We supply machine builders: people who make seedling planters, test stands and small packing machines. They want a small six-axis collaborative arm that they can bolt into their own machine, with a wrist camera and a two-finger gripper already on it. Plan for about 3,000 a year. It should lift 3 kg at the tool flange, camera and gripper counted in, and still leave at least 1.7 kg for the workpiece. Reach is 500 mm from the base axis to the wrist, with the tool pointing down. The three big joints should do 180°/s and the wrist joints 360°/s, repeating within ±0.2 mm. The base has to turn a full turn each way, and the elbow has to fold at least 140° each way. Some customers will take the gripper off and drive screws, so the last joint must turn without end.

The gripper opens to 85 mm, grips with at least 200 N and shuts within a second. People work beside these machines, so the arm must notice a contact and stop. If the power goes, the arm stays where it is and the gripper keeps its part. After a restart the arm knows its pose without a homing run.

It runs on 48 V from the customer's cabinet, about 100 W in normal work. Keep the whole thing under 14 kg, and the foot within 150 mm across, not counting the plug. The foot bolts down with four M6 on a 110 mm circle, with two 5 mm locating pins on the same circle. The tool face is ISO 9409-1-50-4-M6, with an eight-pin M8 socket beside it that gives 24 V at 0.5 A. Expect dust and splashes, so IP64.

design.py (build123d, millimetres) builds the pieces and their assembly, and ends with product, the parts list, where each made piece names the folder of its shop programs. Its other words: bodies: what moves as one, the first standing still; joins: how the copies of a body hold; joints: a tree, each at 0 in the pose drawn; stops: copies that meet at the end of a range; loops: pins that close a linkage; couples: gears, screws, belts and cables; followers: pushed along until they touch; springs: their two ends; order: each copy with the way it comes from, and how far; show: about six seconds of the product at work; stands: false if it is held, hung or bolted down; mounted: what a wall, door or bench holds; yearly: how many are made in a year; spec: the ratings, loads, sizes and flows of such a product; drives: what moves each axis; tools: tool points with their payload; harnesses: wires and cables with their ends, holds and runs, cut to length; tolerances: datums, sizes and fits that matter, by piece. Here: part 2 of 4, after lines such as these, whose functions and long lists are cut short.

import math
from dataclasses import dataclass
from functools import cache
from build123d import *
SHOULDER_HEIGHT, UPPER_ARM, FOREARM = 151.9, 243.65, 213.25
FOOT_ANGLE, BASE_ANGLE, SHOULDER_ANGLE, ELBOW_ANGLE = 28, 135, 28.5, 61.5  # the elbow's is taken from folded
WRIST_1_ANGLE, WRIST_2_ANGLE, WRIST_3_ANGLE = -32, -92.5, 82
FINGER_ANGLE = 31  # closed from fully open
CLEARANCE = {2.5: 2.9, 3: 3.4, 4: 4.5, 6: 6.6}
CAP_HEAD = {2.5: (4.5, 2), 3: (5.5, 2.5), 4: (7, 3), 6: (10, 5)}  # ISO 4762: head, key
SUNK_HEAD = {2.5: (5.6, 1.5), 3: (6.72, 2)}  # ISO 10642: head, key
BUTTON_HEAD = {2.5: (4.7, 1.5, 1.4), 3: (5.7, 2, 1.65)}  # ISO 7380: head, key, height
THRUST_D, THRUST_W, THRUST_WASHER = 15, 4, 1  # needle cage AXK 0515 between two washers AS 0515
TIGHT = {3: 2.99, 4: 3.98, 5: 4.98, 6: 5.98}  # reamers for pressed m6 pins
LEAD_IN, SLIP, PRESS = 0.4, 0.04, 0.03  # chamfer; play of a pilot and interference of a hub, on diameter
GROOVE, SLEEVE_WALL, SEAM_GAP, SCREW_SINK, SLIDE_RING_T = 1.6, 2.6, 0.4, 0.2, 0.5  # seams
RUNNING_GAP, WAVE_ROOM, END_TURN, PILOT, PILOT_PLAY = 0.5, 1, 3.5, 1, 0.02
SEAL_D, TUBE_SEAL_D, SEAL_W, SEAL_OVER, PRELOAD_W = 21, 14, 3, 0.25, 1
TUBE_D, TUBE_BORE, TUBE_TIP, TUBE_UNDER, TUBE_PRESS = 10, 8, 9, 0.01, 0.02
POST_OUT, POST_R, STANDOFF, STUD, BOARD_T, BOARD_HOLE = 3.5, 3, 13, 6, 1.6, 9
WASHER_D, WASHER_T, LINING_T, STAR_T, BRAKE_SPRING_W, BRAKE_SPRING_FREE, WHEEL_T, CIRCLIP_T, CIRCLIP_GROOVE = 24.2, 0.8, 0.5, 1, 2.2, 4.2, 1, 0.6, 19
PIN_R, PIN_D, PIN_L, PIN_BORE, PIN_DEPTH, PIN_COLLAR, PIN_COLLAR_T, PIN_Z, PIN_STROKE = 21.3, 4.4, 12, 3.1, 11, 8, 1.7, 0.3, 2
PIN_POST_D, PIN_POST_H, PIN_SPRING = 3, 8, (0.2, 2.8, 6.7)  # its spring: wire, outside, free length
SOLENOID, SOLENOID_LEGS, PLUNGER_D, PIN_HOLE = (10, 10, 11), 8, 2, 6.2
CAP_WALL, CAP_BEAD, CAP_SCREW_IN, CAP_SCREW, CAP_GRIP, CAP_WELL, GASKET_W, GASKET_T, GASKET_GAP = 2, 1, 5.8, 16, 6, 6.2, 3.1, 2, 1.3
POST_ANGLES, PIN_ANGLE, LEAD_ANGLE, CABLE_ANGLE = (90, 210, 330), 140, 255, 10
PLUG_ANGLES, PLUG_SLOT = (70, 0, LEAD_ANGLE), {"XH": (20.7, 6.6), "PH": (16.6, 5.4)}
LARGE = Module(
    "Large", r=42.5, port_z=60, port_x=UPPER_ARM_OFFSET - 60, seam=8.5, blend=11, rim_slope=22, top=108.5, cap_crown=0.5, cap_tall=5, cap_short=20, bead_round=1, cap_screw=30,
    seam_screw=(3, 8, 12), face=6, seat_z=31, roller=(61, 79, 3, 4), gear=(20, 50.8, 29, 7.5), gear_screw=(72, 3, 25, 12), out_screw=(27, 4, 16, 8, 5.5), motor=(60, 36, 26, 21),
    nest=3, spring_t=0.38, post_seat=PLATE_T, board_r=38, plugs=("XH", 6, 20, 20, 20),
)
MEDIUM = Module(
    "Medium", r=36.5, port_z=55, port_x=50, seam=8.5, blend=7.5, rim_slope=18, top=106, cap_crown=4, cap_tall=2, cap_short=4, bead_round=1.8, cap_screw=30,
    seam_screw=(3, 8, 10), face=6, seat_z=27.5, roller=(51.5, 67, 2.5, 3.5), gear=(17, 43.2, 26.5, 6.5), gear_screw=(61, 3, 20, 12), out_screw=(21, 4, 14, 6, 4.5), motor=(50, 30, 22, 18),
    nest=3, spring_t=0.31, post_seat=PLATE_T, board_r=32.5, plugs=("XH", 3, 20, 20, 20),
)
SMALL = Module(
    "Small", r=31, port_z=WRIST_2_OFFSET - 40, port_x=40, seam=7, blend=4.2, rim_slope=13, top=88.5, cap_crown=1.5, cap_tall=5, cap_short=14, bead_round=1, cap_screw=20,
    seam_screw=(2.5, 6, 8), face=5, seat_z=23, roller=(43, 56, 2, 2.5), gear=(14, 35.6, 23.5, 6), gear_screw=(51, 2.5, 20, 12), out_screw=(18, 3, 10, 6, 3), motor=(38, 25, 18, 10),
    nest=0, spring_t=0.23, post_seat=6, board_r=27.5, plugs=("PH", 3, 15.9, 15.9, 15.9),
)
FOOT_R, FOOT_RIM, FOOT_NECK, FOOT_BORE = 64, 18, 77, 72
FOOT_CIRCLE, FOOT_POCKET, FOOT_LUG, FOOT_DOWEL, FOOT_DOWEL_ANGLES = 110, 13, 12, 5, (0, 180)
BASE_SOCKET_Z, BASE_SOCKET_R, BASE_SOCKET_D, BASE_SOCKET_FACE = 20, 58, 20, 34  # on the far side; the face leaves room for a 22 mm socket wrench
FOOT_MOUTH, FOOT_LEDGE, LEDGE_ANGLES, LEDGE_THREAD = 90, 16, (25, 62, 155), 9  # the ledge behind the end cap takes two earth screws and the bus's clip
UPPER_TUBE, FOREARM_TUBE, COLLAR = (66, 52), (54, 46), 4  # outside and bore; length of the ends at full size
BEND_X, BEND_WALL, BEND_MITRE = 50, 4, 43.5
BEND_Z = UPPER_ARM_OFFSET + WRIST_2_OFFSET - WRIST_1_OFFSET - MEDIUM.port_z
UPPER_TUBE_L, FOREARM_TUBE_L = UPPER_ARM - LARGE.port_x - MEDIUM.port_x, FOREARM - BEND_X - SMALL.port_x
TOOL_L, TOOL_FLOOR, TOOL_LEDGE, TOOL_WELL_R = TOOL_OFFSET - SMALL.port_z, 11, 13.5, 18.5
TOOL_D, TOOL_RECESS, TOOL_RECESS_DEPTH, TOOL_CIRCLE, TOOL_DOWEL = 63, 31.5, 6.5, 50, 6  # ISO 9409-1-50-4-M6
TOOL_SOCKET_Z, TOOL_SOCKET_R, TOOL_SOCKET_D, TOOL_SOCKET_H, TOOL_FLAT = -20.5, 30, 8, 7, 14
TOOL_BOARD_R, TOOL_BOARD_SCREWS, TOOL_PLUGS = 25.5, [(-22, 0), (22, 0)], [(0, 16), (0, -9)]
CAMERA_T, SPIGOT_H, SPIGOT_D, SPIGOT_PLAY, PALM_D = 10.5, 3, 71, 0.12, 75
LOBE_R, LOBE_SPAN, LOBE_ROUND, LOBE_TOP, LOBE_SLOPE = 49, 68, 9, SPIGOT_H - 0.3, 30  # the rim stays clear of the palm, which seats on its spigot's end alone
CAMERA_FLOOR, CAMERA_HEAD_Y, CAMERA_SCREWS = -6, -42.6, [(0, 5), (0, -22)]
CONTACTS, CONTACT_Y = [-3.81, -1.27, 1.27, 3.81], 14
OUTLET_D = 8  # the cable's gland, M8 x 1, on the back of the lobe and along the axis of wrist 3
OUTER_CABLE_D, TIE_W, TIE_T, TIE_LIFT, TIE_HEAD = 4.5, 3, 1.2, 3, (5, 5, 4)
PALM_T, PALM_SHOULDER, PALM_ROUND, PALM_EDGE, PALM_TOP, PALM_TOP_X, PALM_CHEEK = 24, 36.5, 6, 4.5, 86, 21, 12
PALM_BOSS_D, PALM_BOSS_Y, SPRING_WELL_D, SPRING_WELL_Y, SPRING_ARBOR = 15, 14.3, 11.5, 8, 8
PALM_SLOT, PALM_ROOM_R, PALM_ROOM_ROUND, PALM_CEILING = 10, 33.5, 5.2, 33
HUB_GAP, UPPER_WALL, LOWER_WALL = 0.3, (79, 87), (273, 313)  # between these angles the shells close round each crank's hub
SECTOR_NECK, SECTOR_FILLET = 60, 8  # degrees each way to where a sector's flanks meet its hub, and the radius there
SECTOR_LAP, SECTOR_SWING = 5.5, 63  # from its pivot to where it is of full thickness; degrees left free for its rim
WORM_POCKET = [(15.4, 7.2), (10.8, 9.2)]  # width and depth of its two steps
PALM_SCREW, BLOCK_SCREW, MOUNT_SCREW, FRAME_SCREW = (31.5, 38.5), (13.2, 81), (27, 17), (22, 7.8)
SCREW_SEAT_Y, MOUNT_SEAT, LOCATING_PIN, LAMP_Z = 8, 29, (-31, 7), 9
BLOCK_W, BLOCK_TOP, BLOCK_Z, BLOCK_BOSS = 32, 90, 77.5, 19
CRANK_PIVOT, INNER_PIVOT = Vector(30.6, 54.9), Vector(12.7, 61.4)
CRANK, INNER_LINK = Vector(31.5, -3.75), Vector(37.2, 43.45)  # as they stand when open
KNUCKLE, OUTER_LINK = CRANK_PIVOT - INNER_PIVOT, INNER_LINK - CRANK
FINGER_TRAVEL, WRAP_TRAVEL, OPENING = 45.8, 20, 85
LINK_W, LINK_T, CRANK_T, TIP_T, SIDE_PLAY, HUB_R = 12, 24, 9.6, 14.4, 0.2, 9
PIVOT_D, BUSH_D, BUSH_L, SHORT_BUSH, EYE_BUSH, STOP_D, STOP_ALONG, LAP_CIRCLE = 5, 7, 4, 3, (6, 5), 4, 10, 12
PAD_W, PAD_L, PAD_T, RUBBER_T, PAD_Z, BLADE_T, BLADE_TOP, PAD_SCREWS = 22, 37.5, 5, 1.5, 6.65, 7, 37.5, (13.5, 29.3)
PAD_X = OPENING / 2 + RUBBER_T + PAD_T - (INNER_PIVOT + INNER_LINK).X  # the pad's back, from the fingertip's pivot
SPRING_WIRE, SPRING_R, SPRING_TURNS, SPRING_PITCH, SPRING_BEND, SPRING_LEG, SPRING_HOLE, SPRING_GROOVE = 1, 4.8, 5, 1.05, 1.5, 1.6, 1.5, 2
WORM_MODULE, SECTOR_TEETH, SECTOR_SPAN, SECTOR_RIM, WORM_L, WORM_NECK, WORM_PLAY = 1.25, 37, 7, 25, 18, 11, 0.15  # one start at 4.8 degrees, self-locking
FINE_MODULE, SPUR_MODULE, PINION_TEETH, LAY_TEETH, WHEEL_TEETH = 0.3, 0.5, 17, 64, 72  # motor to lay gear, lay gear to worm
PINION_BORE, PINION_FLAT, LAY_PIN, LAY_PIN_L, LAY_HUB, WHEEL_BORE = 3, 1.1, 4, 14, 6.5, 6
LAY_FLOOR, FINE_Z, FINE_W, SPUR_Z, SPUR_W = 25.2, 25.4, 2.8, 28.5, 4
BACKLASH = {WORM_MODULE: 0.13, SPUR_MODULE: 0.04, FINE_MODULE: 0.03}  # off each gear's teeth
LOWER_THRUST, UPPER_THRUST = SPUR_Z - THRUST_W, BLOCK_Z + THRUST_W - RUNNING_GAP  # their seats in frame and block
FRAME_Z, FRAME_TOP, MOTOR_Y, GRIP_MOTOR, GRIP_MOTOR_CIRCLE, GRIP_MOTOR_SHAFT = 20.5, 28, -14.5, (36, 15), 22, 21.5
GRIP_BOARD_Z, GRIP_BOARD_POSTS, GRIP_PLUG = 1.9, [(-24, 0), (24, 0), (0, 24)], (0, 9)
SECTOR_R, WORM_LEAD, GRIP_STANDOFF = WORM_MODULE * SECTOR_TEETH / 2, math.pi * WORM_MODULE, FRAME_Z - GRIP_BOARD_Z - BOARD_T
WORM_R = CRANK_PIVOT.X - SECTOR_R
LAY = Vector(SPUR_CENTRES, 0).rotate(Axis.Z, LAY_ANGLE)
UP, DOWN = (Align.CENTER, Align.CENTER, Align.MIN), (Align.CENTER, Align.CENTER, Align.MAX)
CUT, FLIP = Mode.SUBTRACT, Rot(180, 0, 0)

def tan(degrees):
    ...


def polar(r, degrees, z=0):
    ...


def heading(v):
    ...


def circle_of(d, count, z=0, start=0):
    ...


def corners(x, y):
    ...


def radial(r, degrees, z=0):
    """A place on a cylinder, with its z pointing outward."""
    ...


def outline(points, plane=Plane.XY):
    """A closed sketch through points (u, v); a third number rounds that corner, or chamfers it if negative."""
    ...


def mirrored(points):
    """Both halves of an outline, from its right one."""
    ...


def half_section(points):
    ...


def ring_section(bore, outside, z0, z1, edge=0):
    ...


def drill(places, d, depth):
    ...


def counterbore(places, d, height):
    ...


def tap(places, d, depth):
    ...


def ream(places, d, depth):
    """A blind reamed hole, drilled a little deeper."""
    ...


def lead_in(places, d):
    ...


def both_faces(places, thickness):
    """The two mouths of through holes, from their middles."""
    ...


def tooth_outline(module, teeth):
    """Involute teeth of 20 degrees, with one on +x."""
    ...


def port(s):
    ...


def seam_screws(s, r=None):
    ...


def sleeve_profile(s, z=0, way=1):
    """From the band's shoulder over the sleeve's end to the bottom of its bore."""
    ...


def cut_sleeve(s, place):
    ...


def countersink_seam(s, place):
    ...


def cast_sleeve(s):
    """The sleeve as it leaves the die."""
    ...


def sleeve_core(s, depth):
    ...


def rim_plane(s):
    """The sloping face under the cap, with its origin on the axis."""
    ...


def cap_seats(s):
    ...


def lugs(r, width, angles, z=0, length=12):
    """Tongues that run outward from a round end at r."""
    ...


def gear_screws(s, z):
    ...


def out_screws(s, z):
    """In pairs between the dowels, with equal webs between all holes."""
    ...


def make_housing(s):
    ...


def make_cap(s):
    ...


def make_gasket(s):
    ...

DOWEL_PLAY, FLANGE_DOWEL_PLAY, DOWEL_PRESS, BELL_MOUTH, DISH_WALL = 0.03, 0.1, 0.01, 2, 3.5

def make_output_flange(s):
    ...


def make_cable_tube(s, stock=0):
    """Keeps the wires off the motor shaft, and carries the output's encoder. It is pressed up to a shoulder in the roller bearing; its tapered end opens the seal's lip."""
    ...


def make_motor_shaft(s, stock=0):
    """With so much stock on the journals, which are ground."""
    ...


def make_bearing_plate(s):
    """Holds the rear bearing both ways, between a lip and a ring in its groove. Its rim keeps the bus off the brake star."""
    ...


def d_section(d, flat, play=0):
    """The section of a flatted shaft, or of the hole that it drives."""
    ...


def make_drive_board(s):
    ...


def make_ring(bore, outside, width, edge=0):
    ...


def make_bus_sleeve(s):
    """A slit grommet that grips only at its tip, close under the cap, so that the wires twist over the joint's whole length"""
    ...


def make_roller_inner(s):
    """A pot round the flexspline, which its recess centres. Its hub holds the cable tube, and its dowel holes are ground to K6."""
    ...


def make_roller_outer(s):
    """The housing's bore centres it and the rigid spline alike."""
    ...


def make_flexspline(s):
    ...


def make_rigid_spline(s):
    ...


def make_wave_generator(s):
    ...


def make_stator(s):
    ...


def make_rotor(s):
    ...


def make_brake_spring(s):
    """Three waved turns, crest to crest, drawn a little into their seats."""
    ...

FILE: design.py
def make_circlip(bore, outside):
    """A flat ring without lugs."""
    with BuildPart() as clip:
        revolve(ring_section(bore, outside, 0, CIRCLIP_T).rotate(Axis.Z, 190), Axis.Z, 340)
    return clip.part


ARMATURE_D, ARMATURE_Z, ARMATURE_L = 5, 2, 4


def make_solenoid():
    with BuildPart() as body:
        Box(*SOLENOID, align=UP)
        chamfer(body.edges().group_by(Axis.Z)[-1], 1)
        counterbore([Pos(0, 0, ARMATURE_Z)], ARMATURE_D + 0.1, ARMATURE_L + PIN_STROKE)
        counterbore([Pos()], PLUNGER_D + 0.1, ARMATURE_Z)
        with GridLocations(SOLENOID_LEGS, SOLENOID_LEGS, 2, 2):
            Cylinder(0.4, BOARD_T + 0.6, align=DOWN)
    return body.part


def make_plunger():
    """Drawn pushed out. Its tip only bears on the pin's flat top, and may land 1 off its middle."""
    r, tip = PLUNGER_D / 2, PIN_Z + PIN_L - STANDOFF - BOARD_T
    with BuildPart() as plunger:
        revolve(half_section([(0, tip), (r, tip, 0.4), (r, ARMATURE_Z), (ARMATURE_D / 2, ARMATURE_Z), (ARMATURE_D / 2, ARMATURE_Z + ARMATURE_L), (0, ARMATURE_Z + ARMATURE_L)]), Axis.Z)
    return plunger.part


def make_pin_spring():
    wire, outside, _ = PIN_SPRING
    return make_ring(outside - 2 * wire, outside, PIN_Z + PIN_DEPTH - PIN_POST_H)


SLIP_RING_L, SLIP_ROTOR_L = 14, 6


def make_slip_ring():
    """Its rotor carries it, and its torque tab lies in the board's slot."""
    with BuildPart() as body:
        with BuildSketch():
            RectangleRounded(*(v - 0.4 for v in PLUG_SLOT["PH"]), 1.1, rotation=PIN_ANGLE)
        extrude(amount=-BOARD_T)
        Cylinder(TUBE_BORE / 2 - 0.3, SLIP_RING_L, align=DOWN)
        counterbore([Pos(0, 0, -SLIP_RING_L)], 4.1, SLIP_RING_L - 3)
        drill([Pos(0, 0, -3)], 5.6, 2.1)
    return body.part


def make_slip_rotor():
    with BuildPart() as rotor:
        with Locations((0, 0, -SLIP_RING_L - 0.2)):
            Cylinder((TUBE_BORE - SLIP) / 2, SLIP_ROTOR_L - 0.2, align=DOWN)
            Cylinder(2, SLIP_RING_L - 3, align=UP)
        with Locations((0, 0, -3.05)):
            Cylinder(2.75, 2, align=DOWN)
    return rotor.part


# ================================================================ foot, tubes, elbow and tool flange
FOOT_SEAM = Pos(0, 0, SHOULDER_HEIGHT - LARGE.port_z)
BASE_SOCKET = radial(BASE_SOCKET_R, 90, BASE_SOCKET_Z)
LEDGE_SEATS = [Rot(0, 0, a) * Pos((FOOT_BORE + FOOT_MOUTH) / 4, 0, FOOT_LEDGE) * FLIP for a in LEDGE_ANGLES]
LUG_T, CLIP_T, CLIP_BORE, CLIP_REACH = 0.8, 2, 3, 10
BEND_PORT = Location(Plane((BEND_X, 0, BEND_Z), x_dir=(0, 0, 1), z_dir=(1, 0, 0)))
TOOL_SEAM = Pos(0, 0, -TOOL_L) * FLIP
TOOL_SOCKET = radial(TOOL_SOCKET_R, 90, TOOL_SOCKET_Z)
TOOL_BOARD = Pos(0, 0, -TOOL_LEDGE) * FLIP


def make_foot():
    s, seam = LARGE, FOOT_SEAM.position.Z
    with BuildPart() as foot:
        revolve(half_section([
            (FOOT_BORE / 2, FOOT_LEDGE, -LEAD_IN), (FOOT_MOUTH / 2, FOOT_LEDGE), (FOOT_MOUTH / 2, 0, -1), (FOOT_R, 0, -0.8), (FOOT_R, FOOT_RIM, 12), (s.r, FOOT_NECK, 20), (s.r, seam - s.seam / 2),
            *sleeve_profile(s, seam), (FOOT_BORE / 2, seam - s.seam / 2 - RUNNING_GAP),
        ]), Axis.Z)
        extrude(lugs(FOOT_CIRCLE / 2, FOOT_POCKET, (45, 135, 225, 315), FOOT_LUG), seam, mode=CUT)
        drill(circle_of(FOOT_CIRCLE, 4, FOOT_LUG, 45), CLEARANCE[6], FOOT_LUG)  # four M6 on PCD 110
        ream([Pos(polar(FOOT_CIRCLE / 2, a)) * FLIP for a in FOOT_DOWEL_ANGLES], FOOT_DOWEL, 8)
        counterbore([BASE_SOCKET], BASE_SOCKET_FACE, 10)
        drill([BASE_SOCKET], BASE_SOCKET_D, 11)
        drill([BASE_SOCKET], BASE_SOCKET_D - 1.5, 26)
        tap(LEDGE_SEATS, 4, LEDGE_THREAD)
        countersink_seam(s, FOOT_SEAM)
    return foot.part


TUBE_THREAD = 7.5


def make_tube(near, far, length, size):
    """An arm tube that flares at each end to its housing's size, with a spigot for each seam."""
    r, bore = size[0] / 2, size[1] / 2

    def end(s, z, way):
        spigot, half = s.spigot_r - SLIP / 2, way * s.seam / 2
        flare, groove = z + half + way * COLLAR, z + half + way * SEAM_GAP
        step = [(s.sleeve_r, z + half), (s.sleeve_r, groove), (s.r, groove)]
        return [(bore, z - half, -LEAD_IN), (spigot, z - half, -LEAD_IN), (spigot, z + half), *step, (s.r, flare, 3), (r, flare + way * (s.r - r), 5)]

    with BuildPart() as tube:
        revolve(half_section(end(near, 0, 1) + end(far, length, -1)[::-1]), Axis.Z)
        for s, z in ((near, 0), (far, length)):
            tap([Pos(0, 0, z) * p for p in seam_screws(s, s.spigot_r)], s.seam_screw[0], TUBE_THREAD)
    return tube.part


def make_upper_tube():
    return make_tube(LARGE, MEDIUM, UPPER_TUBE_L, UPPER_TUBE)


def make_forearm_tube():
    return make_tube(SMALL, SMALL, FOREARM_TUBE_L, FOREARM_TUBE)


def bend_sections(inset=0):
    """Circles that fan through a quarter turn, from the elbow's size down to the forearm's."""
    x, z, sections = BEND_X - SMALL.seam / 2, MEDIUM.seam / 2, []
    for k in range(7):
        ease = (k / 6) ** 2 * (3 - k / 3)
        with BuildSketch(Pos(x, 0, z) * Rot(0, 15 * k, 0) * Pos(-x - (BEND_Z - z - x) * ease, 0)) as section:
            Circle(MEDIUM.r + (SMALL.r - MEDIUM.r) * ease - inset)
        sections.append(section.sketch)
    return sections


@cache
def bend_skin():
    with BuildPart() as skin:
        loft(bend_sections())
        revolve(FLIP * cast_sleeve(MEDIUM), Axis.Z)
        revolve(BEND_PORT * cast_sleeve(SMALL), BEND_PORT.z_axis)
    return skin.part


def bend_core(s, place):
    """What a straight slide from that end takes out of the bend"""
    with BuildPart() as core:
        loft(bend_sections(BEND_WALL))
        revolve(place * cast_sleeve(s), place.z_axis)
        revolve(place * sleeve_core(s, 80), place.z_axis, mode=Mode.INTERSECT)
        split(bisect_by=Plane((BEND_MITRE, 0, 0), z_dir=(1, 0, 1)), keep=Keep.TOP if s is SMALL else Keep.BOTTOM)
    return core.part


def make_elbow_bend():
    with BuildPart() as bend:
        add(bend_skin())
        for s, place in ((MEDIUM, FLIP), (SMALL, BEND_PORT)):
            add(bend_core(s, place), mode=CUT)
            cut_sleeve(s, place)
            countersink_seam(s, place)
    return bend.part


def make_tool_flange():
    s, r = SMALL, TOOL_D / 2
    with BuildPart() as flange:
        revolve(half_section([
            (0, -TOOL_RECESS_DEPTH), (TOOL_RECESS / 2, -TOOL_RECESS_DEPTH), (TOOL_RECESS / 2, 0, -LEAD_IN), (r, 0, -0.8), (r, s.seam / 2 - TOOL_L, -0.5),
            *sleeve_profile(s, -TOOL_L, -1)[:3], (s.spigot_r, -TOOL_LEDGE), (TOOL_WELL_R, -TOOL_LEDGE), (TOOL_WELL_R, -TOOL_FLOOR), (0, -TOOL_FLOOR),
        ]), Axis.Z)
        tap(circle_of(TOOL_CIRCLE, 4, 0, 45), 6, 9.5)  # ISO 9409-1-50-4-M6
        ream([Pos(0, TOOL_CIRCLE / 2)], TOOL_DOWEL, 7)
        with Locations(TOOL_SOCKET):
            Box(TOOL_FLAT, TOOL_D, 5, align=UP, mode=CUT)
        drill([TOOL_SOCKET], TOOL_SOCKET_D, 6)  # M8 x 0.5
        tap([TOOL_BOARD * Pos(*p) for p in TOOL_BOARD_SCREWS], 2.5, 5.2)
        countersink_seam(s, TOOL_SEAM)
    return flange.part


def make_tool_board():
    with BuildPart() as board:
        Cylinder(TOOL_BOARD_R, BOARD_T, align=UP)
        counterbore([Pos(*p) for p in TOOL_BOARD_SCREWS], 2.7, BOARD_T)
    return board.part


def make_socket(thread, length, flats, nose, height, pins):
    """A round panel socket (M8 to IEC 61076-2-104, or M17), screwed in from outside."""
    with BuildPart() as socket:
        Cylinder(thread / 2, length, align=DOWN)
        with BuildSketch():
            RegularPolygon(flats / 2, 6, major_radius=False, rotation=30)
        extrude(amount=flats / 5)
        Cylinder(nose / 2, height, align=UP)
        chamfer(socket.edges().group_by(Axis.Z)[-1], 0.5)
        drill([Pos(0, 0, height)], nose - 2.4, 1)
        drill(circle_of(nose / 2.2, pins, height), nose / 10, 4)
    return socket.part


def make_socket_cap():
    with BuildPart() as cap:
        revolve(ring_section(0, TOOL_SOCKET_D + 2, 2.5, TOOL_SOCKET_H + 1, 0.4), Axis.Z)
        drill([Pos(0, 0, TOOL_SOCKET_H)], TOOL_SOCKET_D, TOOL_SOCKET_H)
    return cap.part


def make_end_cap():
    """A rubber-cased cup that shuts the foot's bore"""
    with BuildPart() as cap:
        revolve(ring_section(0, FOOT_MOUTH + 3 * SEAL_OVER, 0, 7, 0.6), Axis.Z)
        drill([Pos(0, 0, 7)], FOOT_MOUTH - 4, 5.5)
    return cap.part


def make_bus_clip():
    """A P-clip, drawn shut"""
    with BuildPart() as clip:
        with BuildSketch(Plane.XZ):
            with Locations((-CLIP_REACH, CLIP_T / 2)):
                Rectangle(CLIP_REACH + 4, CLIP_T, align=(Align.MIN, Align.CENTER))
                Circle((CLIP_BORE + CLIP_T) / 2)
                Circle(CLIP_BORE / 2, mode=CUT)
        extrude(amount=4, both=True)
        Hole(CLEARANCE[4] / 2)
    return clip.part


def tie_eye(tube_d):
    return Pos((tube_d + OUTER_CABLE_D) / 2 + TIE_LIFT, 0)


def make_cable_tie(tube_d, head_angle):
    """One loop is closed round a tube, and one round the cable, on +x; the saddle between them lifts the cable over the tube's collar."""
    with BuildPart() as tie:
        with BuildSketch():
            with Locations((tube_d / 2 + TIE_LIFT / 2, 0)):
                Rectangle(TIE_LIFT, TIE_HEAD[1])
            for place, d in ((Pos(), tube_d), (tie_eye(tube_d), OUTER_CABLE_D)):
                with Locations(place):
                    Circle(d / 2 + TIE_T)
                    Circle(d / 2, mode=CUT)
        extrude(amount=TIE_W / 2, both=True)
        with Locations(radial(tube_d / 2 + 0.3, head_angle)):
            Box(*TIE_HEAD, align=UP)
    return tie.part


# ================================================================ wrist camera
CAMERA_BACK = -CAMERA_T - SPIGOT_H
LENS = Pos(0, CAMERA_HEAD_Y, LOBE_TOP - 3.8) * Rot(LOBE_SLOPE, 0, 0)  # it looks outward, past the palm
CABLE_OUTLET, CAMERA_LEAD = (Pos(0, CAMERA_HEAD_Y, z) * FLIP for z in (CAMERA_BACK, CAMERA_FLOOR))


def camera_pocket(head, play=0):
    """The camera module's plan: a board under the gripper, and a head in the lobe"""
    with BuildSketch(Plane.XY.offset(CAMERA_FLOOR)) as plan:
        with Locations((0, CAMERA_HEAD_Y) if head else (0, -12)):
            RectangleRounded(*(v - 2 * play for v in ((24, 8.4) if head else (16, 62))), 3.5 - play)
    return plan.sketch


def make_camera_body():
    r, corner = PALM_D / 2, polar(LOBE_R - LOBE_ROUND, LOBE_SPAN / 2 - 90)
    side = heading(corner) + math.degrees(math.acos((r - LOBE_ROUND) / corner.length))
    with BuildPart() as body:
        with BuildSketch(Plane.XY.offset(CAMERA_BACK)):
            with BuildLine():
                flank = Line(polar(r, side), corner + polar(LOBE_ROUND, side))
                nose = RadiusArc(flank @ 1, polar(LOBE_R, heading(corner)), LOBE_ROUND)
                mirror(about=Plane.YZ)
                ThreePointArc(nose @ 1, (0, -LOBE_R), polar(LOBE_R, 180 - heading(corner)))
                ThreePointArc(flank @ 0, (0, r), polar(r, 180 - side))
            make_face()
        extrude(amount=LOBE_TOP - CAMERA_BACK, dir=(0, 0, 1))
        revolve(half_section([(r + 0.5, LOBE_TOP), (r + 15.5, LOBE_TOP), (r + 15.5, LOBE_TOP - 15 * tan(LOBE_SLOPE))]), Axis.Z, mode=CUT)
        counterbore([Pos()], SPIGOT_D, SPIGOT_H)
        drill([Pos(0, 0, -CAMERA_T)], TOOL_D + SPIGOT_PLAY, SPIGOT_H)  # ISO 9409-1-50-4-M6
        counterbore(CAMERA_BOLTS, 11, CAMERA_T)
        drill(CAMERA_BOLTS, CLEARANCE[6], CAMERA_T)
        drill([Pos(0, TOOL_CIRCLE / 2)], TIGHT[TOOL_DOWEL], CAMERA_T)
        lead_in([Pos(0, TOOL_CIRCLE / 2, -CAMERA_T) * FLIP], TIGHT[TOOL_DOWEL])
        drill([Pos(*LOCATING_PIN)], 4.1, 5)
        tap([Pos(*p) for p in corners(*MOUNT_SCREW)], 4, 7.1)
        for head in (False, True):
            extrude(camera_pocket(head), LOBE_TOP - CAMERA_FLOOR, mode=CUT)
        drill([Pos(*p, CAMERA_FLOOR) for p in CAMERA_SCREWS], 2.5, CAMERA_T)
        drill([CABLE_OUTLET], OUTLET_D, CAMERA_FLOOR - CAMERA_BACK)
    return body.part


CAMERA_BOLTS = circle_of(TOOL_CIRCLE, 4, -6.5, 45)


def make_camera_module():
    """Lens, two lamps and processor board, with solder pads for the cable at its back, and spring contacts for the gripper"""
    with BuildPart() as module:
        extrude(camera_pocket(False, 0.2), 2)
        extrude(camera_pocket(True, 0.2), LOBE_TOP - 0.3 - CAMERA_FLOOR)
        with Locations((0, -38, CAMERA_FLOOR)):
            Box(15.4, 4.4, LOBE_TOP - 0.3 - CAMERA_FLOOR, align=UP)
        split(bisect_by=Plane(LENS), keep=Keep.BOTTOM)
        drill([LENS], 6, 1.5)
        drill([LENS * Pos(x, 0) for x in (-7, 7)], 4, 0.6)
        with Locations(*[(x, CONTACT_Y, CAMERA_FLOOR) for x in CONTACTS]):
            Cylinder(0.6, GRIP_BOARD_Z - CAMERA_FLOOR, align=UP)
        counterbore([Pos(*p, CAMERA_FLOOR) for p in CAMERA_SCREWS], 2.7, 2)
    return module.part


def make_cable_sleeve():
    """A gland, whose nut closes a collet on the cable's jacket."""
    with BuildPart() as gland:
        revolve(half_section([(0, -6), (OUTLET_D / 2, -6, -0.4), (OUTLET_D / 2, 0), (4.5, 0), (4.5, 11, 1.8), (0, 11)]), Axis.Z)
        for z, height in ((0, 2.5), (4, 4.5)):
            with BuildSketch(Plane.XY.offset(z)):
                RegularPolygon(5, 6, major_radius=False)
            extrude(amount=height)
        Hole(OUTER_CABLE_D / 2)
    return gland.part


# ================================================================ gripper
FINGERS = [Rot(0, 0, a) * Rot(90, 0, 0) for a in (0, 180)]  # each finger is laid out flat, with x outward
CRANK_PLACE = Pos(CRANK_PIVOT) * Rot(0, 0, FINGER_ANGLE)
INNER_PLACE = Pos(INNER_PIVOT) * Rot(0, 0, FINGER_ANGLE + heading(INNER_LINK))
OUTER_PLACE = CRANK_PLACE * Pos(CRANK) * Rot(0, 0, heading(OUTER_LINK))
TIP_PLACE = Pos(INNER_PIVOT + INNER_LINK.rotate(Axis.Z, FINGER_ANGLE))


def across(p, y, side=1):
    """A place on the palm's front (side 1) or back, with its z pointing out of that face."""
    x, z = tuple(p)[:2]
    return Pos(x, side * y, z) * Rot(-90 * side, 0, 0)


def both(p):
    x, z = tuple(p)[:2]
    return [(x, z), (-x, z)]


@cache
def palm_skin():
    r, cheek, top = PALM_D / 2, CRANK_PIVOT.X + PALM_CHEEK + 1.2, PALM_SHOULDER + PALM_ROUND
    side = [(r + 1, PALM_SHOULDER - 12), (r + 1, top - 2, 20), (cheek, CRANK_PIVOT.Y + 1, PALM_CHEEK), (PALM_TOP_X, PALM_TOP, 8)]
    with BuildPart() as coves:
        cove = [(PALM_T / 2 + PALM_ROUND + 0.1, PALM_SHOULDER - 8), (PALM_T / 2 + PALM_ROUND + 0.1, PALM_SHOULDER), (PALM_T / 2, PALM_SHOULDER, PALM_ROUND), (PALM_T / 2, top + 1)]
        extrude(outline(mirrored(cove), Plane.YZ), MOUNT_SCREW[0] - 1.5, both=True)
        run_out = [(r, 0), (r, PALM_SHOULDER - 0.3), (PALM_TOP_X, PALM_SHOULDER - 0.3, 5.3), (PALM_TOP_X, top + 2)]
        extrude(outline(mirrored(run_out), Plane.XZ), r, both=True, mode=Mode.INTERSECT)
    with BuildPart() as skin:
        extrude(outline(mirrored(side), Plane.XZ), PALM_T / 2, both=True)
        fillet([e for e in skin.edges() if abs(e.center().Y) > PALM_T / 2 - 0.1 and e.center().Z > side[0][1] + 1], PALM_EDGE)
        add(coves.part)
        revolve(Rot(0, 0, 90) * half_section([(r, 0), (2 * r, 0), (2 * r, top + 18), (r + 10, top + 18), (r, top, 9)]), Axis.Z, mode=CUT)
        spigot = (SPIGOT_D - SPIGOT_PLAY) / 2
        revolve(Rot(0, 0, 90) * half_section([(0, 0), (spigot, 0, -LEAD_IN), (spigot, SPIGOT_H), (r, SPIGOT_H), (r, PALM_SHOULDER, PALM_ROUND), (0, PALM_SHOULDER)]), Axis.Z)
        with Locations(*[across(p, 0) for p in both(INNER_PIVOT)]):
            Cylinder(PALM_BOSS_D / 2, 2 * PALM_BOSS_Y)
    return skin.part


def palm_room(play=0):
    """The plan of the motor's room, between the columns of the mounting screws"""
    with BuildSketch() as plan:
        Circle(PALM_ROOM_R - play)
        Rectangle(2 * (MOUNT_SCREW[0] + 0.3 - play), PALM_D, mode=Mode.INTERSECT)
        with Locations(*corners(*MOUNT_SCREW)):
            Circle(4.7 + play, mode=CUT)
        offset(amount=play - PALM_ROOM_ROUND)
        offset(amount=PALM_ROOM_ROUND - play)
    return plan.sketch


def spring_place(hand):
    """Each inner link has a right-hand (1) and a left-hand spring, so that opening winds both up."""
    side, start = FLIP if hand > 0 else Pos(), (SPRING_WELL_Y + PALM_BOSS_Y + SIDE_PLAY - SPRING_TURNS * SPRING_PITCH) / 2
    return INNER_PLACE * side * Pos(0, 0, start) * Rot(0, 0, 180 - hand * heading(Vector(SPRING_R, SPRING_BEND)))


def spring_anchors(side):
    return [FINGERS[side != hand] * spring_place(hand) * Pos(SPRING_R, -hand * SPRING_BEND) for hand in (1, -1)]

def gear_room():
    """The slot for sectors and worm. The palm block shuts it at the top, and each crank's hub at a cheek"""
    r, block, wall = HUB_R + HUB_GAP, BLOCK_W / 2 + 0.1, 24
    at = lambda angle, far=r, onward=Vector(): tuple(CRANK_PIVOT + polar(far, angle) + onward)[:2]
    (x0, z0), (x1, z1) = at(LOWER_WALL[0]), at(180 + SECTOR_SWING, SECTOR_RIM + 1)
    sector = [
        (wall, PALM_CEILING - 1), (wall, z0 + (z1 - z0) * (wall - x0) / (x1 - x0)), at(LOWER_WALL[0]), at(UPPER_WALL[1]),
        (*at(180 - SECTOR_SWING, SECTOR_RIM + 1), 3.2), (block, BLOCK_Z + 3), (block, BLOCK_TOP),
    ]
    opened, shut = polar(20, heading(CRANK)), polar(20, heading(CRANK) + FINGER_TRAVEL)
    with BuildSketch() as plan:
        add(outline([at(0, 0), at(LOWER_WALL[1]), at(LOWER_WALL[1], r, opened), at(UPPER_WALL[0], r, shut), at(UPPER_WALL[0])]))
        with Locations(CRANK_PIVOT):
            Circle(r)
        mirror(about=Plane.YZ)
        add(outline(mirrored(sector)))
    return Plane.XZ * plan.sketch


STUB_HOLE, LAY_SEAT, LAY_SEAT_DEPTH = PIVOT_D - 0.01, Pos(LAY) * Pos(0, 0, PALM_CEILING) * FLIP, 1.7


def make_palm_shell(side):
    """The front (side 1) or back half of the palm."""
    at = lambda p, y: [across(q, y, side) for q in both(p)]
    inside = lambda p: [q * FLIP for q in at(p, PALM_SLOT / 2)]
    with BuildPart() as shell:
        add(palm_skin())
        split(bisect_by=Plane.ZX, keep=Keep.TOP if side > 0 else Keep.BOTTOM)
        extrude(palm_room(), PALM_CEILING, mode=CUT)
        extrude(gear_room(), PALM_SLOT / 2, both=True, mode=CUT)
        for width, depth, low in (*((*step, PALM_CEILING - 5) for step in WORM_POCKET), (BLOCK_BOSS + 0.2, BLOCK_BOSS / 2 + 0.1, BLOCK_Z - 3.5)):
            extrude(outline([(-width / 2, low, 3.2), (width / 2, low, 3.2), (width / 2, BLOCK_TOP), (-width / 2, BLOCK_TOP)], Plane.XZ), depth, both=True, mode=CUT)
        ream(inside(CRANK_PIVOT), BUSH_D, BUSH_L + 0.5)
        lead_in(inside(CRANK_PIVOT), BUSH_D)
        counterbore(at(INNER_PIVOT, 0), STUB_HOLE, PALM_BOSS_Y)
        lead_in(at(INNER_PIVOT, PALM_BOSS_Y), STUB_HOLE)
        with Locations(*at(INNER_PIVOT, SPRING_WELL_Y)):
            add(make_ring(SPRING_ARBOR, SPRING_WELL_D, PALM_T), mode=CUT)
        drill(spring_anchors(side), SPRING_HOLE, 5)
        joined, tapped = (PALM_SCREW, BLOCK_SCREW)[::side]
        thread = 4 if side > 0 else 3
        counterbore(at(joined, SCREW_SEAT_Y), CAP_HEAD[thread][0] + 0.5, PALM_D)
        drill(at(joined, SCREW_SEAT_Y), CLEARANCE[thread], SCREW_SEAT_Y)
        if side > 0:
            tap(inside(tapped), 3, 4)
            drill([across((0, LAMP_Z), PALM_D / 2)], 3, 5)
            ream([Pos(*LOCATING_PIN) * FLIP], TIGHT[4], 6)
            lead_in([Pos(*LOCATING_PIN) * FLIP], TIGHT[4])
        else:
            tap([q * FLIP for q in at(tapped, 0)], 4, 7.1)
            ream([LAY_SEAT], LAY_PIN + DOWEL_PLAY, LAY_SEAT_DEPTH)
        mounts = [Pos(x, side * y, MOUNT_SEAT) for x, y in both(MOUNT_SCREW)]
        counterbore(mounts, 7.5, PALM_ROUND + PALM_SHOULDER - MOUNT_SEAT)
        drill(mounts, CLEARANCE[4], MOUNT_SEAT)
        tap([Pos(x, side * y, PALM_CEILING) * FLIP for x, y in both(FRAME_SCREW)], 3, 5.5)
    return shell.part


def make_palm_block():
    """The palm's bright face, with a shallow V; it takes the worm's thrust when the fingers grip."""
    with BuildPart() as block:
        half = BLOCK_W / 2
        face = [(-half, PALM_TOP), (half, PALM_TOP), (half, BLOCK_TOP, 1), (9, BLOCK_TOP, 12), (0, BLOCK_TOP - 2, 8), (-9, BLOCK_TOP, 12), (-half, BLOCK_TOP, 1)]
        extrude(outline(face, Plane.XZ), PAD_W / 2, both=True)
        with Locations((0, 0, BLOCK_Z)):
            Box(BLOCK_W, PALM_SLOT, PALM_TOP - BLOCK_Z, align=UP)
            Cylinder(BLOCK_BOSS / 2, PALM_TOP - BLOCK_Z, align=UP)
        drill([Pos(0, 0, UPPER_THRUST)], THRUST_D + 0.5, THRUST_W)
        ream([Pos(0, 0, UPPER_THRUST) * FLIP], BUSH_D, SHORT_BUSH + 0.5)
        lead_in([Pos(0, 0, UPPER_THRUST) * FLIP], BUSH_D)
        drill([across(p, PALM_SLOT / 2) for p in both(BLOCK_SCREW)], CLEARANCE[3], PALM_SLOT)
    return block.part


GRIP_MOTOR_SCREWS = [Pos(0, MOTOR_Y) * p for p in circle_of(GRIP_MOTOR_CIRCLE, 3, FRAME_Z + 2, -90)]
LAY_POCKET = FINE_MODULE * (LAY_TEETH + 2) + 1.2


def make_motor_frame():
    """Carries the motor, the lay gear and the worm's lower end, under the palm's ceiling"""
    x, y = FRAME_SCREW[0] + 5, FRAME_SCREW[1] + 4.2
    side = [(14, MOTOR_Y - 15, 8), (x - 5, -y, 8), (x, 4 - y), (x, y - 4), (x - 5, y), (3, 28, 3)]
    with BuildPart() as frame:
        extrude(outline(mirrored(side), Plane.XY.offset(FRAME_Z)), PALM_CEILING - FRAME_Z, dir=(0, 0, 1))
        with Locations((0, 0, FRAME_TOP)):
            Box(2 * FRAME_SCREW[0] - 5, PALM_D, 10, align=UP, mode=CUT)
        counterbore([Pos(0, 0, LOWER_THRUST)], THRUST_D + 0.5, THRUST_W)
        drill([Pos(0, 0, LOWER_THRUST)], BUSH_D, 10)
        lead_in([Pos(0, 0, LOWER_THRUST)], BUSH_D)
        drill([Pos(0, MOTOR_Y, FRAME_TOP)], 9, 10)
        lay = [Pos(LAY) * Pos(0, 0, LAY_FLOOR)]
        counterbore(lay, LAY_POCKET, 10)
        drill(lay, TIGHT[LAY_PIN], 10)
        lead_in(lay, TIGHT[LAY_PIN])
        counterbore(GRIP_MOTOR_SCREWS, 5, 10)
        drill(GRIP_MOTOR_SCREWS, CLEARANCE[2.5], 5)
        counterbore([Pos(*p, FRAME_Z) for p in corners(*FRAME_SCREW)], CLEARANCE[3], PALM_CEILING - FRAME_Z)
        counterbore([Pos(*p, FRAME_Z) for p in GRIP_BOARD_POSTS], 2.5, PALM_CEILING - FRAME_Z)
    return frame.part


def make_gripper_motor():
    with BuildPart() as motor:
        with Locations((0, MOTOR_Y, FRAME_Z)):
            Cylinder(GRIP_MOTOR[0] / 2, GRIP_MOTOR[1], align=DOWN)
            Cylinder(4.48, 2, align=UP)
        drill([Pos(0, MOTOR_Y, FINE_Z + FINE_W)], 3.06, GRIP_MOTOR_SHAFT)
        drill([Pos(p.position.X, p.position.Y, FRAME_Z) for p in GRIP_MOTOR_SCREWS], 2.5, 5.5)
    return motor.part


def make_gripper_motor_shaft():
    with BuildPart() as shaft:
        Cylinder(PINION_BORE / 2, GRIP_MOTOR_SHAFT - FINE_W, align=DOWN)
        extrude(d_section(PINION_BORE, PINION_FLAT), FINE_W)
    return shaft.part


def make_pinion():
    with BuildPart() as gear:
        extrude(tooth_outline(FINE_MODULE, PINION_TEETH), FINE_W, dir=(0, 0, 1))
        extrude(d_section(PINION_BORE, PINION_FLAT, SLIP), FINE_W, mode=CUT)
    return gear.part


def make_lay_wheel():
    with BuildPart() as gear:
        extrude(tooth_outline(FINE_MODULE, LAY_TEETH), FINE_W, dir=(0, 0, 1))
        counterbore([Pos()], LAY_HUB, FINE_W)
    return gear.part


LAY_HUB_L, LAY_SHOULDER, LAY_W = SPUR_Z - LAY_FLOOR, SPUR_Z - FINE_Z - FINE_W, PALM_CEILING - SIDE_PLAY - SPUR_Z


def lay_pinion_hub(stock=0):
    bore, hub, shoulder = (LAY_PIN + SLIP) / 2 - stock, (LAY_HUB + PILOT_PLAY) / 2 + stock, LAY_HUB / 2 + 0.35
    return half_section([(bore, -LAY_HUB_L), (hub, -LAY_HUB_L, -0.2 - stock), (hub, -LAY_SHOULDER), (shoulder, -LAY_SHOULDER), (shoulder, 0), (bore, 0)])


def make_lay_pinion():
    """The lay wheel is pressed on its hub up to a shoulder, and the two run on a hardened pin."""
    with BuildPart() as gear:
        extrude(tooth_outline(SPUR_MODULE, PINION_TEETH), LAY_W, dir=(0, 0, 1))
        counterbore([Pos()], LAY_PIN + SLIP, LAY_W)
        revolve(lay_pinion_hub(), Axis.Z)
    return gear.part


def make_spur_wheel():
    with BuildPart() as gear:
        extrude(tooth_outline(SPUR_MODULE, WHEEL_TEETH), SPUR_W, dir=(0, 0, 1))
        counterbore([Pos()], WHEEL_BORE, SPUR_W)
    return gear.part


WORM_ROOT, WORM_TIP = WORM_R - 1.25 * WORM_MODULE, WORM_R + WORM_MODULE
WORM_GAP = WORM_LEAD / 2 + BACKLASH[WORM_MODULE] - 2.5 * WORM_MODULE * tan(20)  # at the root


WORM_BOTTOM, WORM_SHOULDER, WORM_TOP = LOWER_THRUST - SHORT_BUSH - 0.3, UPPER_THRUST - THRUST_W - WORM_PLAY, UPPER_THRUST + SHORT_BUSH + 0.3


def worm_blank(stock=0):
    """With so much stock on the journals and the wheel's seat, which are ground."""
    journal, seat, neck, low, high = PIVOT_D / 2 + stock, (WHEEL_BORE + PRESS) / 2 + stock, WORM_NECK / 2, CRANK_PIVOT.Y - WORM_L / 2, CRANK_PIVOT.Y + WORM_L / 2
    with BuildPart() as shaft:
        revolve(half_section([
            (0, WORM_BOTTOM), (journal, WORM_BOTTOM, -0.3 - stock), (journal, SPUR_Z + 0.2), (seat, SPUR_Z + 0.2, -0.2 - stock), (seat, SPUR_Z + SPUR_W), (neck, SPUR_Z + SPUR_W),
            (neck, low), (WORM_TIP, low + 1), (WORM_TIP, high - 1), (neck, high), (neck, WORM_SHOULDER), (journal, WORM_SHOULDER), (journal, WORM_TOP, -0.3 - stock), (0, WORM_TOP),
        ]).rotate(Axis.Z, 50), Axis.Z)
    return shaft.part


def make_worm_shaft():
    """One upright worm drives both sectors: the palm's screws stand where a cross shaft would lie"""
    mouth = WORM_GAP / 2 + (WORM_TIP + 0.2 - WORM_ROOT) * tan(20)
    with BuildPart() as groove:
        with BuildLine() as path:
            Helix(WORM_LEAD, WORM_LEAD, WORM_R)
        sweep(half_section([(WORM_ROOT, -WORM_GAP / 2), (WORM_TIP + 0.2, -mouth), (WORM_TIP + 0.2, mouth), (WORM_ROOT, WORM_GAP / 2)]), path.line, is_frenet=True)
    with BuildPart() as shaft:
        add(worm_blank())
        for turn in range(-3, 3):
            with Locations((0, 0, CRANK_PIVOT.Y + turn * WORM_LEAD)):
                add(groove.part, mode=CUT)
    return shaft.part


LAP_PINS = circle_of(LAP_CIRCLE, 4, 0, 45 - FINGER_TRAVEL / 2)


def sector_turn(finger):
    """The sectors stand half a tooth apart, as the left one meets the worm half a turn later."""
    return Rot(0, 0, 180 - FINGER_TRAVEL / 2 + (finger - 0.5) * 180 / SECTOR_TEETH)


def worm_flank(z, side):
    """Points of the flank that the worm's thread rolls out on a sector, z beside the worm's axis, from the root outward."""
    screw, points = WORM_LEAD / math.tau, []
    deepest, highest = math.sqrt((WORM_TIP + 0.1) ** 2 - z ** 2) - WORM_R, SECTOR_R - SECTOR_RIM
    for depth in (deepest + (highest - deepest) * k / 6 for k in range(7)):
        r = math.hypot(WORM_R + depth, z)
        along = side * (WORM_LEAD / 4 + BACKLASH[WORM_MODULE] / 2 - (r - WORM_R) * tan(20)) + screw * math.asin(z / r)
        contact = depth / (side * tan(20) * (WORM_R + depth) / r + screw * z / r ** 2)
        points.append(Vector(SECTOR_R - depth, contact).rotate(Axis.Z, math.degrees((along - contact) / SECTOR_R)))
    return points


def tooth_gap(z):
    left, right, root = worm_flank(z, 1), worm_flank(z, -1), CRANK_PIVOT.X - math.sqrt((WORM_TIP + WORM_MODULE / 4) ** 2 - z ** 2)
    with BuildSketch(Plane.XY.offset(z)) as gap:
        with BuildLine():
            Spline(left)
            Spline(right)
            Line(left[-1], right[-1])
            Polyline(left[0], polar(root, heading(left[0])), polar(root, heading(right[0])), right[0])
        make_face()
    return gap.sketch


def sector_blank(finger):
    span, pins = 360 * (SECTOR_SPAN - 0.4) / SECTOR_TEETH, [sector_turn(finger).inverse() * p for p in LAP_PINS]
    with BuildPart() as sector:
        with BuildSketch() as plan:
            with BuildLine():
                rim = CenterArc((0, 0), SECTOR_RIM, -span / 2, span)
                hub = CenterArc((0, 0), HUB_R, SECTOR_NECK, 360 - 2 * SECTOR_NECK)
                Line(rim @ 1, hub @ 0)
                Line(hub @ 1, rim @ 0)
            make_face()
            fillet(plan.vertices().group_by(Axis.X)[0], SECTOR_FILLET)
        extrude(amount=CRANK_T / 2, both=True)
        counterbore([Pos()], 2 * HUB_R + 0.4, CRANK_T)
        Box(2 * SECTOR_LAP, SECTOR_RIM, CRANK_T, align=UP, mode=CUT)  # blunts the lap's horns
        for places, d in (([Pos()], TIGHT[PIVOT_D]), (pins, TIGHT[3])):
            drill(places, d, CRANK_T)
            lead_in(places, d)
    return sector.part


def make_worm_sector(finger):
    """Part of a throated worm wheel, lapped over the crank's hub and pinned to it"""
    with BuildPart() as gap:
        loft([tooth_gap(PALM_SLOT * k / 6) for k in range(-3, 4)])
    with BuildPart() as sector:
        add(sector_blank(finger))
        Torus(CRANK_PIVOT.X, WORM_R - WORM_MODULE, rotation=(0, 0, 180), mode=CUT)
        for k in range(SECTOR_SPAN + 1):
            add(gap.part, rotation=(0, 0, (k - SECTOR_SPAN / 2) * 360 / SECTOR_TEETH), mode=CUT)
    return sector.part


STOP = CRANK + polar(STOP_ALONG, heading(OUTER_LINK)) + polar((LINK_W + STOP_D) / 2, heading(OUTER_LINK) + 90)


def make_crank():
    with BuildPart() as crank:
        with BuildSketch() as plan:
            Circle(HUB_R)
            SlotCenterPoint(CRANK / 2, CRANK, LINK_W - 1.5)
            SlotCenterPoint((STOP + CRANK * 0.8) / 2, STOP, LINK_W - 2)
            fillet([v for v in plan.vertices() if 0 < v.Y < STOP.Y - 1.5 and v.X > HUB_R], 2.2)
        extrude(amount=CRANK_T / 2, both=True)
        drill([Pos()], 2 * HUB_R + 0.4, CRANK_T)
        for places, d in (([Pos()], TIGHT[PIVOT_D]), (LAP_PINS, TIGHT[3]), ([Pos(CRANK)], BUSH_D), ([Pos(STOP)], TIGHT[STOP_D])):
            drill([Pos(0, 0, CRANK_T / 2) * p for p in places], d, CRANK_T)
            lead_in(both_faces(places, CRANK_T), d)
    return crank.part


def fork(root, eye, width, r=2.2):
    """A slot through a link, from its round-cornered root out past an eye, where its mouth is flared."""
    way, half = math.copysign(1, eye - root), width / 2
    mouth = eye + way * (LINK_W / 2 - 1.5)
    side = [(root, half, r), (mouth, half), (mouth + way * 3, half + 1)]
    extrude(outline(side + [(x, -z, *rest) for x, z, *rest in side[::-1]], Plane.XZ), LINK_W, both=True, mode=CUT)


def make_outer_link():
    length = OUTER_LINK.length
    with BuildPart() as link:
        with BuildSketch():
            SlotCenterPoint((length / 2, 0), (length, 0), LINK_W)
        extrude(amount=LINK_T / 2, both=True)
        fork(30, 0, CRANK_T + 2 * SIDE_PLAY)
        fork(length - 11, length, TIP_T + 2 * SIDE_PLAY)
        drill([Pos(x, 0, LINK_T / 2) for x in (0, length)], TIGHT[PIVOT_D], LINK_T)
        lead_in(both_faces([Pos(), Pos(length, 0)], LINK_T), TIGHT[PIVOT_D])
    return link.part


LEG_OUT, LEG_MID, LEG_HOLES, GROOVE_FLOOR = 19.6, 17.1, (18, 27), -4.3


def make_inner_link():
    """A fork that straddles the palm, and narrows to a second fork for the fingertip."""
    length, boss, leg = INNER_LINK.length, PALM_BOSS_Y + SIDE_PLAY, PALM_T / 2 + 0.5
    side = [
        (34.5, leg, 3), (11, leg, 2), (8.5, boss, 2.2), (-LINK_W, boss), (-LINK_W, LEG_OUT), (8, LEG_OUT, 2), (11, LEG_MID, 2.2),
        (36.5, LEG_MID, 3), (41, LINK_T / 2, 3), (length + LINK_W, LINK_T / 2),
    ]
    with BuildPart() as link:
        with BuildSketch():
            SlotCenterPoint((length / 2, 0), (length, 0), LINK_W)
        extrude(amount=LEG_OUT, both=True)
        extrude(outline(side + [(x, -z, *rest) for x, z, *rest in side[::-1]], Plane.XZ), LINK_W, both=True, mode=Mode.INTERSECT)
        fork(length - 11, length, TIP_T + 2 * SIDE_PLAY)
        for x, d, thickness in ((0, EYE_BUSH[0], 2 * LEG_OUT), (length, TIGHT[PIVOT_D], LINK_T)):
            drill([Pos(x, 0, LEG_OUT)], d, 2 * LEG_OUT)
            lead_in(both_faces([Pos(x, 0)], thickness), d)
        for place in (Pos(0, 0, LEG_OUT), FLIP * Pos(0, 0, LEG_OUT)):
            drill([place * Pos(x, 0) for x in LEG_HOLES], 2.5, 8)
        with BuildSketch(Plane.YZ.offset(GROOVE_FLOOR)):  # grooves in the eyes' inner faces slide over the springs' legs
            SlotCenterToCenter(2 * (boss + SPRING_GROOVE), SPRING_HOLE, rotation=90)
        extrude(amount=-LINK_W, mode=CUT)
    return link.part


def make_fingertip():
    back = PAD_X + BLADE_T
    with BuildPart() as tip:
        with BuildSketch() as plan:
            SlotCenterPoint(KNUCKLE / 2, KNUCKLE, LINK_W - 0.4)
            Polygon((PAD_X, 0), (back, 0), (back, BLADE_TOP - 5), (back - 2.2, BLADE_TOP), (PAD_X, BLADE_TOP), align=None)
            fillet(plan.vertices().sort_by_distance((back, 4, 0))[0], 7)
        extrude(amount=TIP_T / 2, both=True)
        drill([Pos(0, 0, TIP_T / 2) * Pos(p) for p in (Vector(), KNUCKLE)], BUSH_D, TIP_T)
        lead_in(both_faces([Pos(), Pos(KNUCKLE)], TIP_T), BUSH_D)
        counterbore(PAD_SEATS, 6, BLADE_T)
        drill(PAD_SEATS, CLEARANCE[3], BLADE_T)
        drill([PAD_DOWEL * Pos(0, 0, BLADE_T)], TIGHT[3], BLADE_T)
        lead_in([PAD_DOWEL * Pos(0, 0, BLADE_T)], TIGHT[3])
    return tip.part


PAD_SEATS = [Pos(PAD_X + 3.7, y) * Rot(0, 90, 0) for y in PAD_SCREWS]
PAD_DOWEL = Pos(PAD_X, sum(PAD_SCREWS) / 2) * Rot(0, 90, 0)
PAD_PLACE = Pos(PAD_X, 0) * Rot(0, -90, 0)


def pad_plan():
    return outline([(-PAD_W / 2, PAD_Z), (PAD_W / 2, PAD_Z), (PAD_W / 2, PAD_Z + PAD_L, 4.5), (-PAD_W / 2, PAD_Z + PAD_L, 4.5)])


def make_pad_plate():
    with BuildPart() as plate:
        extrude(pad_plan(), PAD_T, dir=(0, 0, 1))
        counterbore([Pos(0, y) for y in (*PAD_SCREWS, sum(PAD_SCREWS) / 2)], 3, PAD_T)
    return plate.part


def make_pad_rubber():
    with BuildPart() as rubber:
        extrude(Pos(0, 0, PAD_T) * pad_plan(), RUBBER_T, dir=(0, 0, 1))
    return rubber.part


SPRING_END = [(0.7 * SPRING_BEND, 0.3 * SPRING_BEND), *[(SPRING_BEND, SPRING_BEND + SPRING_LEG * k / 3) for k in range(4)]]


def make_finger_spring(hand):
    """A torsion spring of 33 to 83 N mm, or 920 MPa at most; a pair bears twice a finger's weight. Its legs lie along its axis, in the palm and in the inner link"""
    height = SPRING_TURNS * SPRING_PITCH
    with BuildPart() as spring:
        with BuildLine() as wire:
            turns = [polar(SPRING_R, hand * a, SPRING_PITCH * a / 360) for a in range(0, 360 * SPRING_TURNS + 1, 45)]
            bends = [[Vector(SPRING_R, hand * way * y, z + way * h) for y, h in SPRING_END] for z, way in ((0, -1), (height, 1))]
            path = Spline(bends[0][::-1] + turns + bends[1], tangents=[(0, 0, 1), (0, 0, 1)])
        with BuildSketch(Plane(path @ 0)):
            Circle(SPRING_WIRE / 2)
        sweep(path=wire.line)
    return spring.part


def make_light_pipe():
    """Its sloping end stands over the board's lamp, and two barbs hold it"""
    barbs = [point for z in (-3.2, -1.8) for point in ((1.48, z), (1.55, z + 0.9), (1.48, z + 0.9))]
    with BuildPart() as pipe:
        revolve(half_section([(0, -8), (1.48, -8), *barbs, (1.48, 0), (0, 0)]), Axis.Z)
        split(bisect_by=Plane((0, 0, -6.4), z_dir=(0, 1, 1)), keep=Keep.TOP)
    return pipe.part


def make_gripper_board():
    with BuildPart() as board:
        extrude(palm_room(0.3), BOARD_T)
        counterbore([Pos(*p) for p in GRIP_BOARD_POSTS], 2.7, BOARD_T)
    return board.part


# ================================================================ fasteners
def hex_socket(flats, z, depth):
    with BuildSketch(Plane.XY.offset(z)) as socket:
        RegularPolygon(flats / 2, 6, major_radius=False)
    extrude(socket.sketch, -depth, mode=CUT)


def make_cap_screw(d, length):
    head, key = CAP_HEAD[d]
    with BuildPart() as screw:
        revolve(half_section([(0, -length), (d / 2, -length, -0.12 * d), (d / 2, 0), (head / 2, 0), (head / 2, d, -0.1 * d), (0, d)]), Axis.Z)
        hex_socket(key, d, 0.55 * d)
    return screw.part


def make_sunk_screw(d, length):
    head, key = SUNK_HEAD[d]
    with BuildPart() as screw:
        revolve(half_section([(0, -length), (d / 2, -length, -0.1 * d), (d / 2, (d - head) / 2), (head / 2, 0), (0, 0)]), Axis.Z)
        hex_socket(key, 0, 0.44 * d)
    return screw.part


def make_button_screw(d, length):
    head, key, height = BUTTON_HEAD[d]
    with BuildPart() as screw:
        revolve(half_section([(0, -length), (d / 2, -length, -0.12 * d), (d / 2, 0), (head / 2, 0), (head / 2, 0.25), (0.36 * head, 0.75 * height), (0.22 * head, height), (0, height)]), Axis.Z)
        hex_socket(key, height, 0.6 * height)
    return screw.part


def make_standoff(length):
    """M2.5, with a stud below and a thread as deep above."""
    with BuildPart() as post:
        with BuildSketch():
            RegularPolygon(2, 6, major_radius=False)
        extrude(amount=length)
        Cylinder(1.25, STUD, align=DOWN)
        drill([Pos(0, 0, length)], 2.5, STUD)
    return post.part


def make_bush(outside, length):
    """Its origin lies in the face that it is pressed flush with."""
    with BuildPart() as bush:
        revolve(ring_section(PIVOT_D + SLIP, outside + PRESS, -length, 0, 0.15 * (outside - PIVOT_D)), Axis.Z)
    return bush.part


def make_dowel(d, length):
    with BuildPart() as pin:
        revolve(ring_section(0, d, 0, length, 0.1 * d), Axis.Z)
    return pin.part


def make_hard_dowel(d, length):
    """ISO 8734, drawn at the size that its tolerance m6 gives."""
    r, end = (d + DOWEL_PRESS) / 2, d / 6
    with BuildPart() as pin:
        revolve(half_section([(0, 0), (r - end * tan(15), 0), (r, end), (r, length - end), (r - end * tan(15), length), (0, length)]), Axis.Z)
    return pin.part


# ================================================================ where everything stands
FOOT = Rot(0, 0, FOOT_ANGLE)
J1 = FOOT_SEAM * Rot(0, 0, BASE_ANGLE)
J2 = J1 * port(LARGE) * Rot(0, 0, SHOULDER_ANGLE)
UPPER = J2 * port(LARGE)
J3 = UPPER * Pos(0, 0, UPPER_TUBE_L) * FLIP * port(MEDIUM).inverse()
BEND = J3 * FLIP * Rot(0, 0, -ELBOW_ANGLE)
FORE = BEND * BEND_PORT
J4 = FORE * Pos(0, 0, FOREARM_TUBE_L) * FLIP * port(SMALL).inverse()
J5 = J4 * Rot(0, 0, WRIST_1_ANGLE) * port(SMALL).inverse()
J6 = J5 * Rot(0, 0, WRIST_2_ANGLE) * port(SMALL).inverse()
TOOL = J6 * TOOL_SEAM.inverse() * Rot(0, 0, WRIST_3_ANGLE)
HAND = TOOL * Pos(0, 0, CAMERA_T)
UPPER_TIE, FORE_TIE = UPPER * Pos(0, 0, 116) * Rot(0, 0, 245), FORE * Pos(0, 0, 88) * Rot(0, 0, 70)

SIZES, CASES = [LARGE, LARGE, MEDIUM, SMALL, SMALL, SMALL], [J1, J2, J3, J4, J5, J6]
OUTPUTS = [FOOT * FOOT_SEAM, J1 * port(LARGE), BEND * FLIP, J5 * port(SMALL), J6 * port(SMALL), TOOL * TOOL_SEAM]
SEAMS, SEAM_SIZES = OUTPUTS + [UPPER, J3 * port(MEDIUM), FORE, J4 * port(SMALL)], SIZES + [LARGE, MEDIUM, SMALL, SMALL]
PINION_PLACE = Pos(0, MOTOR_Y, FINE_Z) * Rot(0, 0, heading(LAY - (0, MOTOR_Y)))
FINGER_PIVOTS = [CRANK_PLACE * Pos(CRANK), TIP_PLACE * Pos(KNUCKLE), TIP_PLACE]


def up(*heights):
    return [Pos(0, 0, z) for z in heights]


def sized(frames, s, piece, places=(Pos(),)):
    """Copies in each joint or seam of one size."""
    return [frame * place * piece for frame, size in zip(frames, SEAM_SIZES) if size is s for place in places]


def shared(frames, piece, places):
    """Copies of a piece that all six joints have."""
    return [frame * place * piece for frame, s in zip(frames, SIZES) for place in places(s)]


def placed(frame, piece, places):
    return [frame * place * piece for place in places]


def fingers(piece, places):
    return [HAND * finger * place * piece for finger in FINGERS for place in places]


if __name__ == "__main__":
    assembly = Compound(children=[
        FOOT * make_foot(),  # Foot-1
        FOOT * BASE_SOCKET * make_socket(BASE_SOCKET_D, 9, 22, 17, 20, 7),  # Base socket-1
        FOOT * Pos(0, 0, RUNNING_GAP) * make_end_cap(),  # Foot seal-1
        *placed(FOOT, make_cap_screw(4, 8), [p * Pos(0, 0, LUG_T) for p in LEDGE_SEATS[:2]]),  # Earth screw
        FOOT * LEDGE_SEATS[2] * make_bus_clip(),  # Bus clip-1
        FOOT * LEDGE_SEATS[2] * Pos(0, 0, CLIP_T) * make_cap_screw(4, 8),  # Clip screw-1
        UPPER * make_upper_tube(),  # Upper tube-1
        BEND * make_elbow_bend(),  # Elbow bend-1
        FORE * make_forearm_tube(),  # Forearm tube-1
        *sized(CASES, LARGE, make_housing(LARGE)),  # Large housing
        *sized(CASES, LARGE, make_cap(LARGE)),  # Large cap
        *sized(CASES, LARGE, make_gasket(LARGE), [rim_plane(LARGE).offset((GASKET_GAP - GASKET_T) / 2).location]),  # Large gasket
        *sized(CASES, LARGE, make_button_screw(3, LARGE.cap_screw), cap_seats(LARGE)[2:]),  # Large cap screw
        *sized(CASES, LARGE, make_stator(LARGE)),  # Large stator
        *sized(CASES, LARGE, make_rotor(LARGE), up(LARGE.stator_z)),  # Large rotor
        *sized(CASES, LARGE, make_motor_shaft(LARGE)),  # Large motor shaft
        *sized(CASES, LARGE, make_bearing_plate(LARGE)),  # Large bearing plate
        *sized(CASES, LARGE, make_drive_board(LARGE), up(LARGE.board_z)),  # Large drive board
        *sized(CASES, LARGE, make_bus_sleeve(LARGE), up(LARGE.board_z)),  # Large bus sleeve
        *sized(CASES, LARGE, make_brake_spring(LARGE)),  # Large brake spring
        *sized(CASES, LARGE, make_wave_generator(LARGE)),  # Large wave generator
        *sized(CASES, LARGE, make_rigid_spline(LARGE)),  # Large rigid spline
        *sized(OUTPUTS, LARGE, make_flexspline(LARGE)),  # Large flexspline
        *sized(CASES, LARGE, make_roller_outer(LARGE)),  # Large roller bearing outer
        *sized(OUTPUTS, LARGE, make_roller_inner(LARGE)),  # Large roller bearing inner
        *sized(CASES, LARGE, make_cap_screw(*LARGE.gear_screw[1:3]), gear_screws(LARGE, LARGE.gear_head_z)),  # Large gear screw
        *sized(OUTPUTS, LARGE, make_output_flange(LARGE)),  # Large output flange
        *sized(OUTPUTS, LARGE, make_cable_tube(LARGE)),  # Large cable tube
        *sized(OUTPUTS, LARGE, make_cap_screw(*LARGE.out_screw[1:3]), out_screws(LARGE, LARGE.out_head_z)),  # Large flange screw
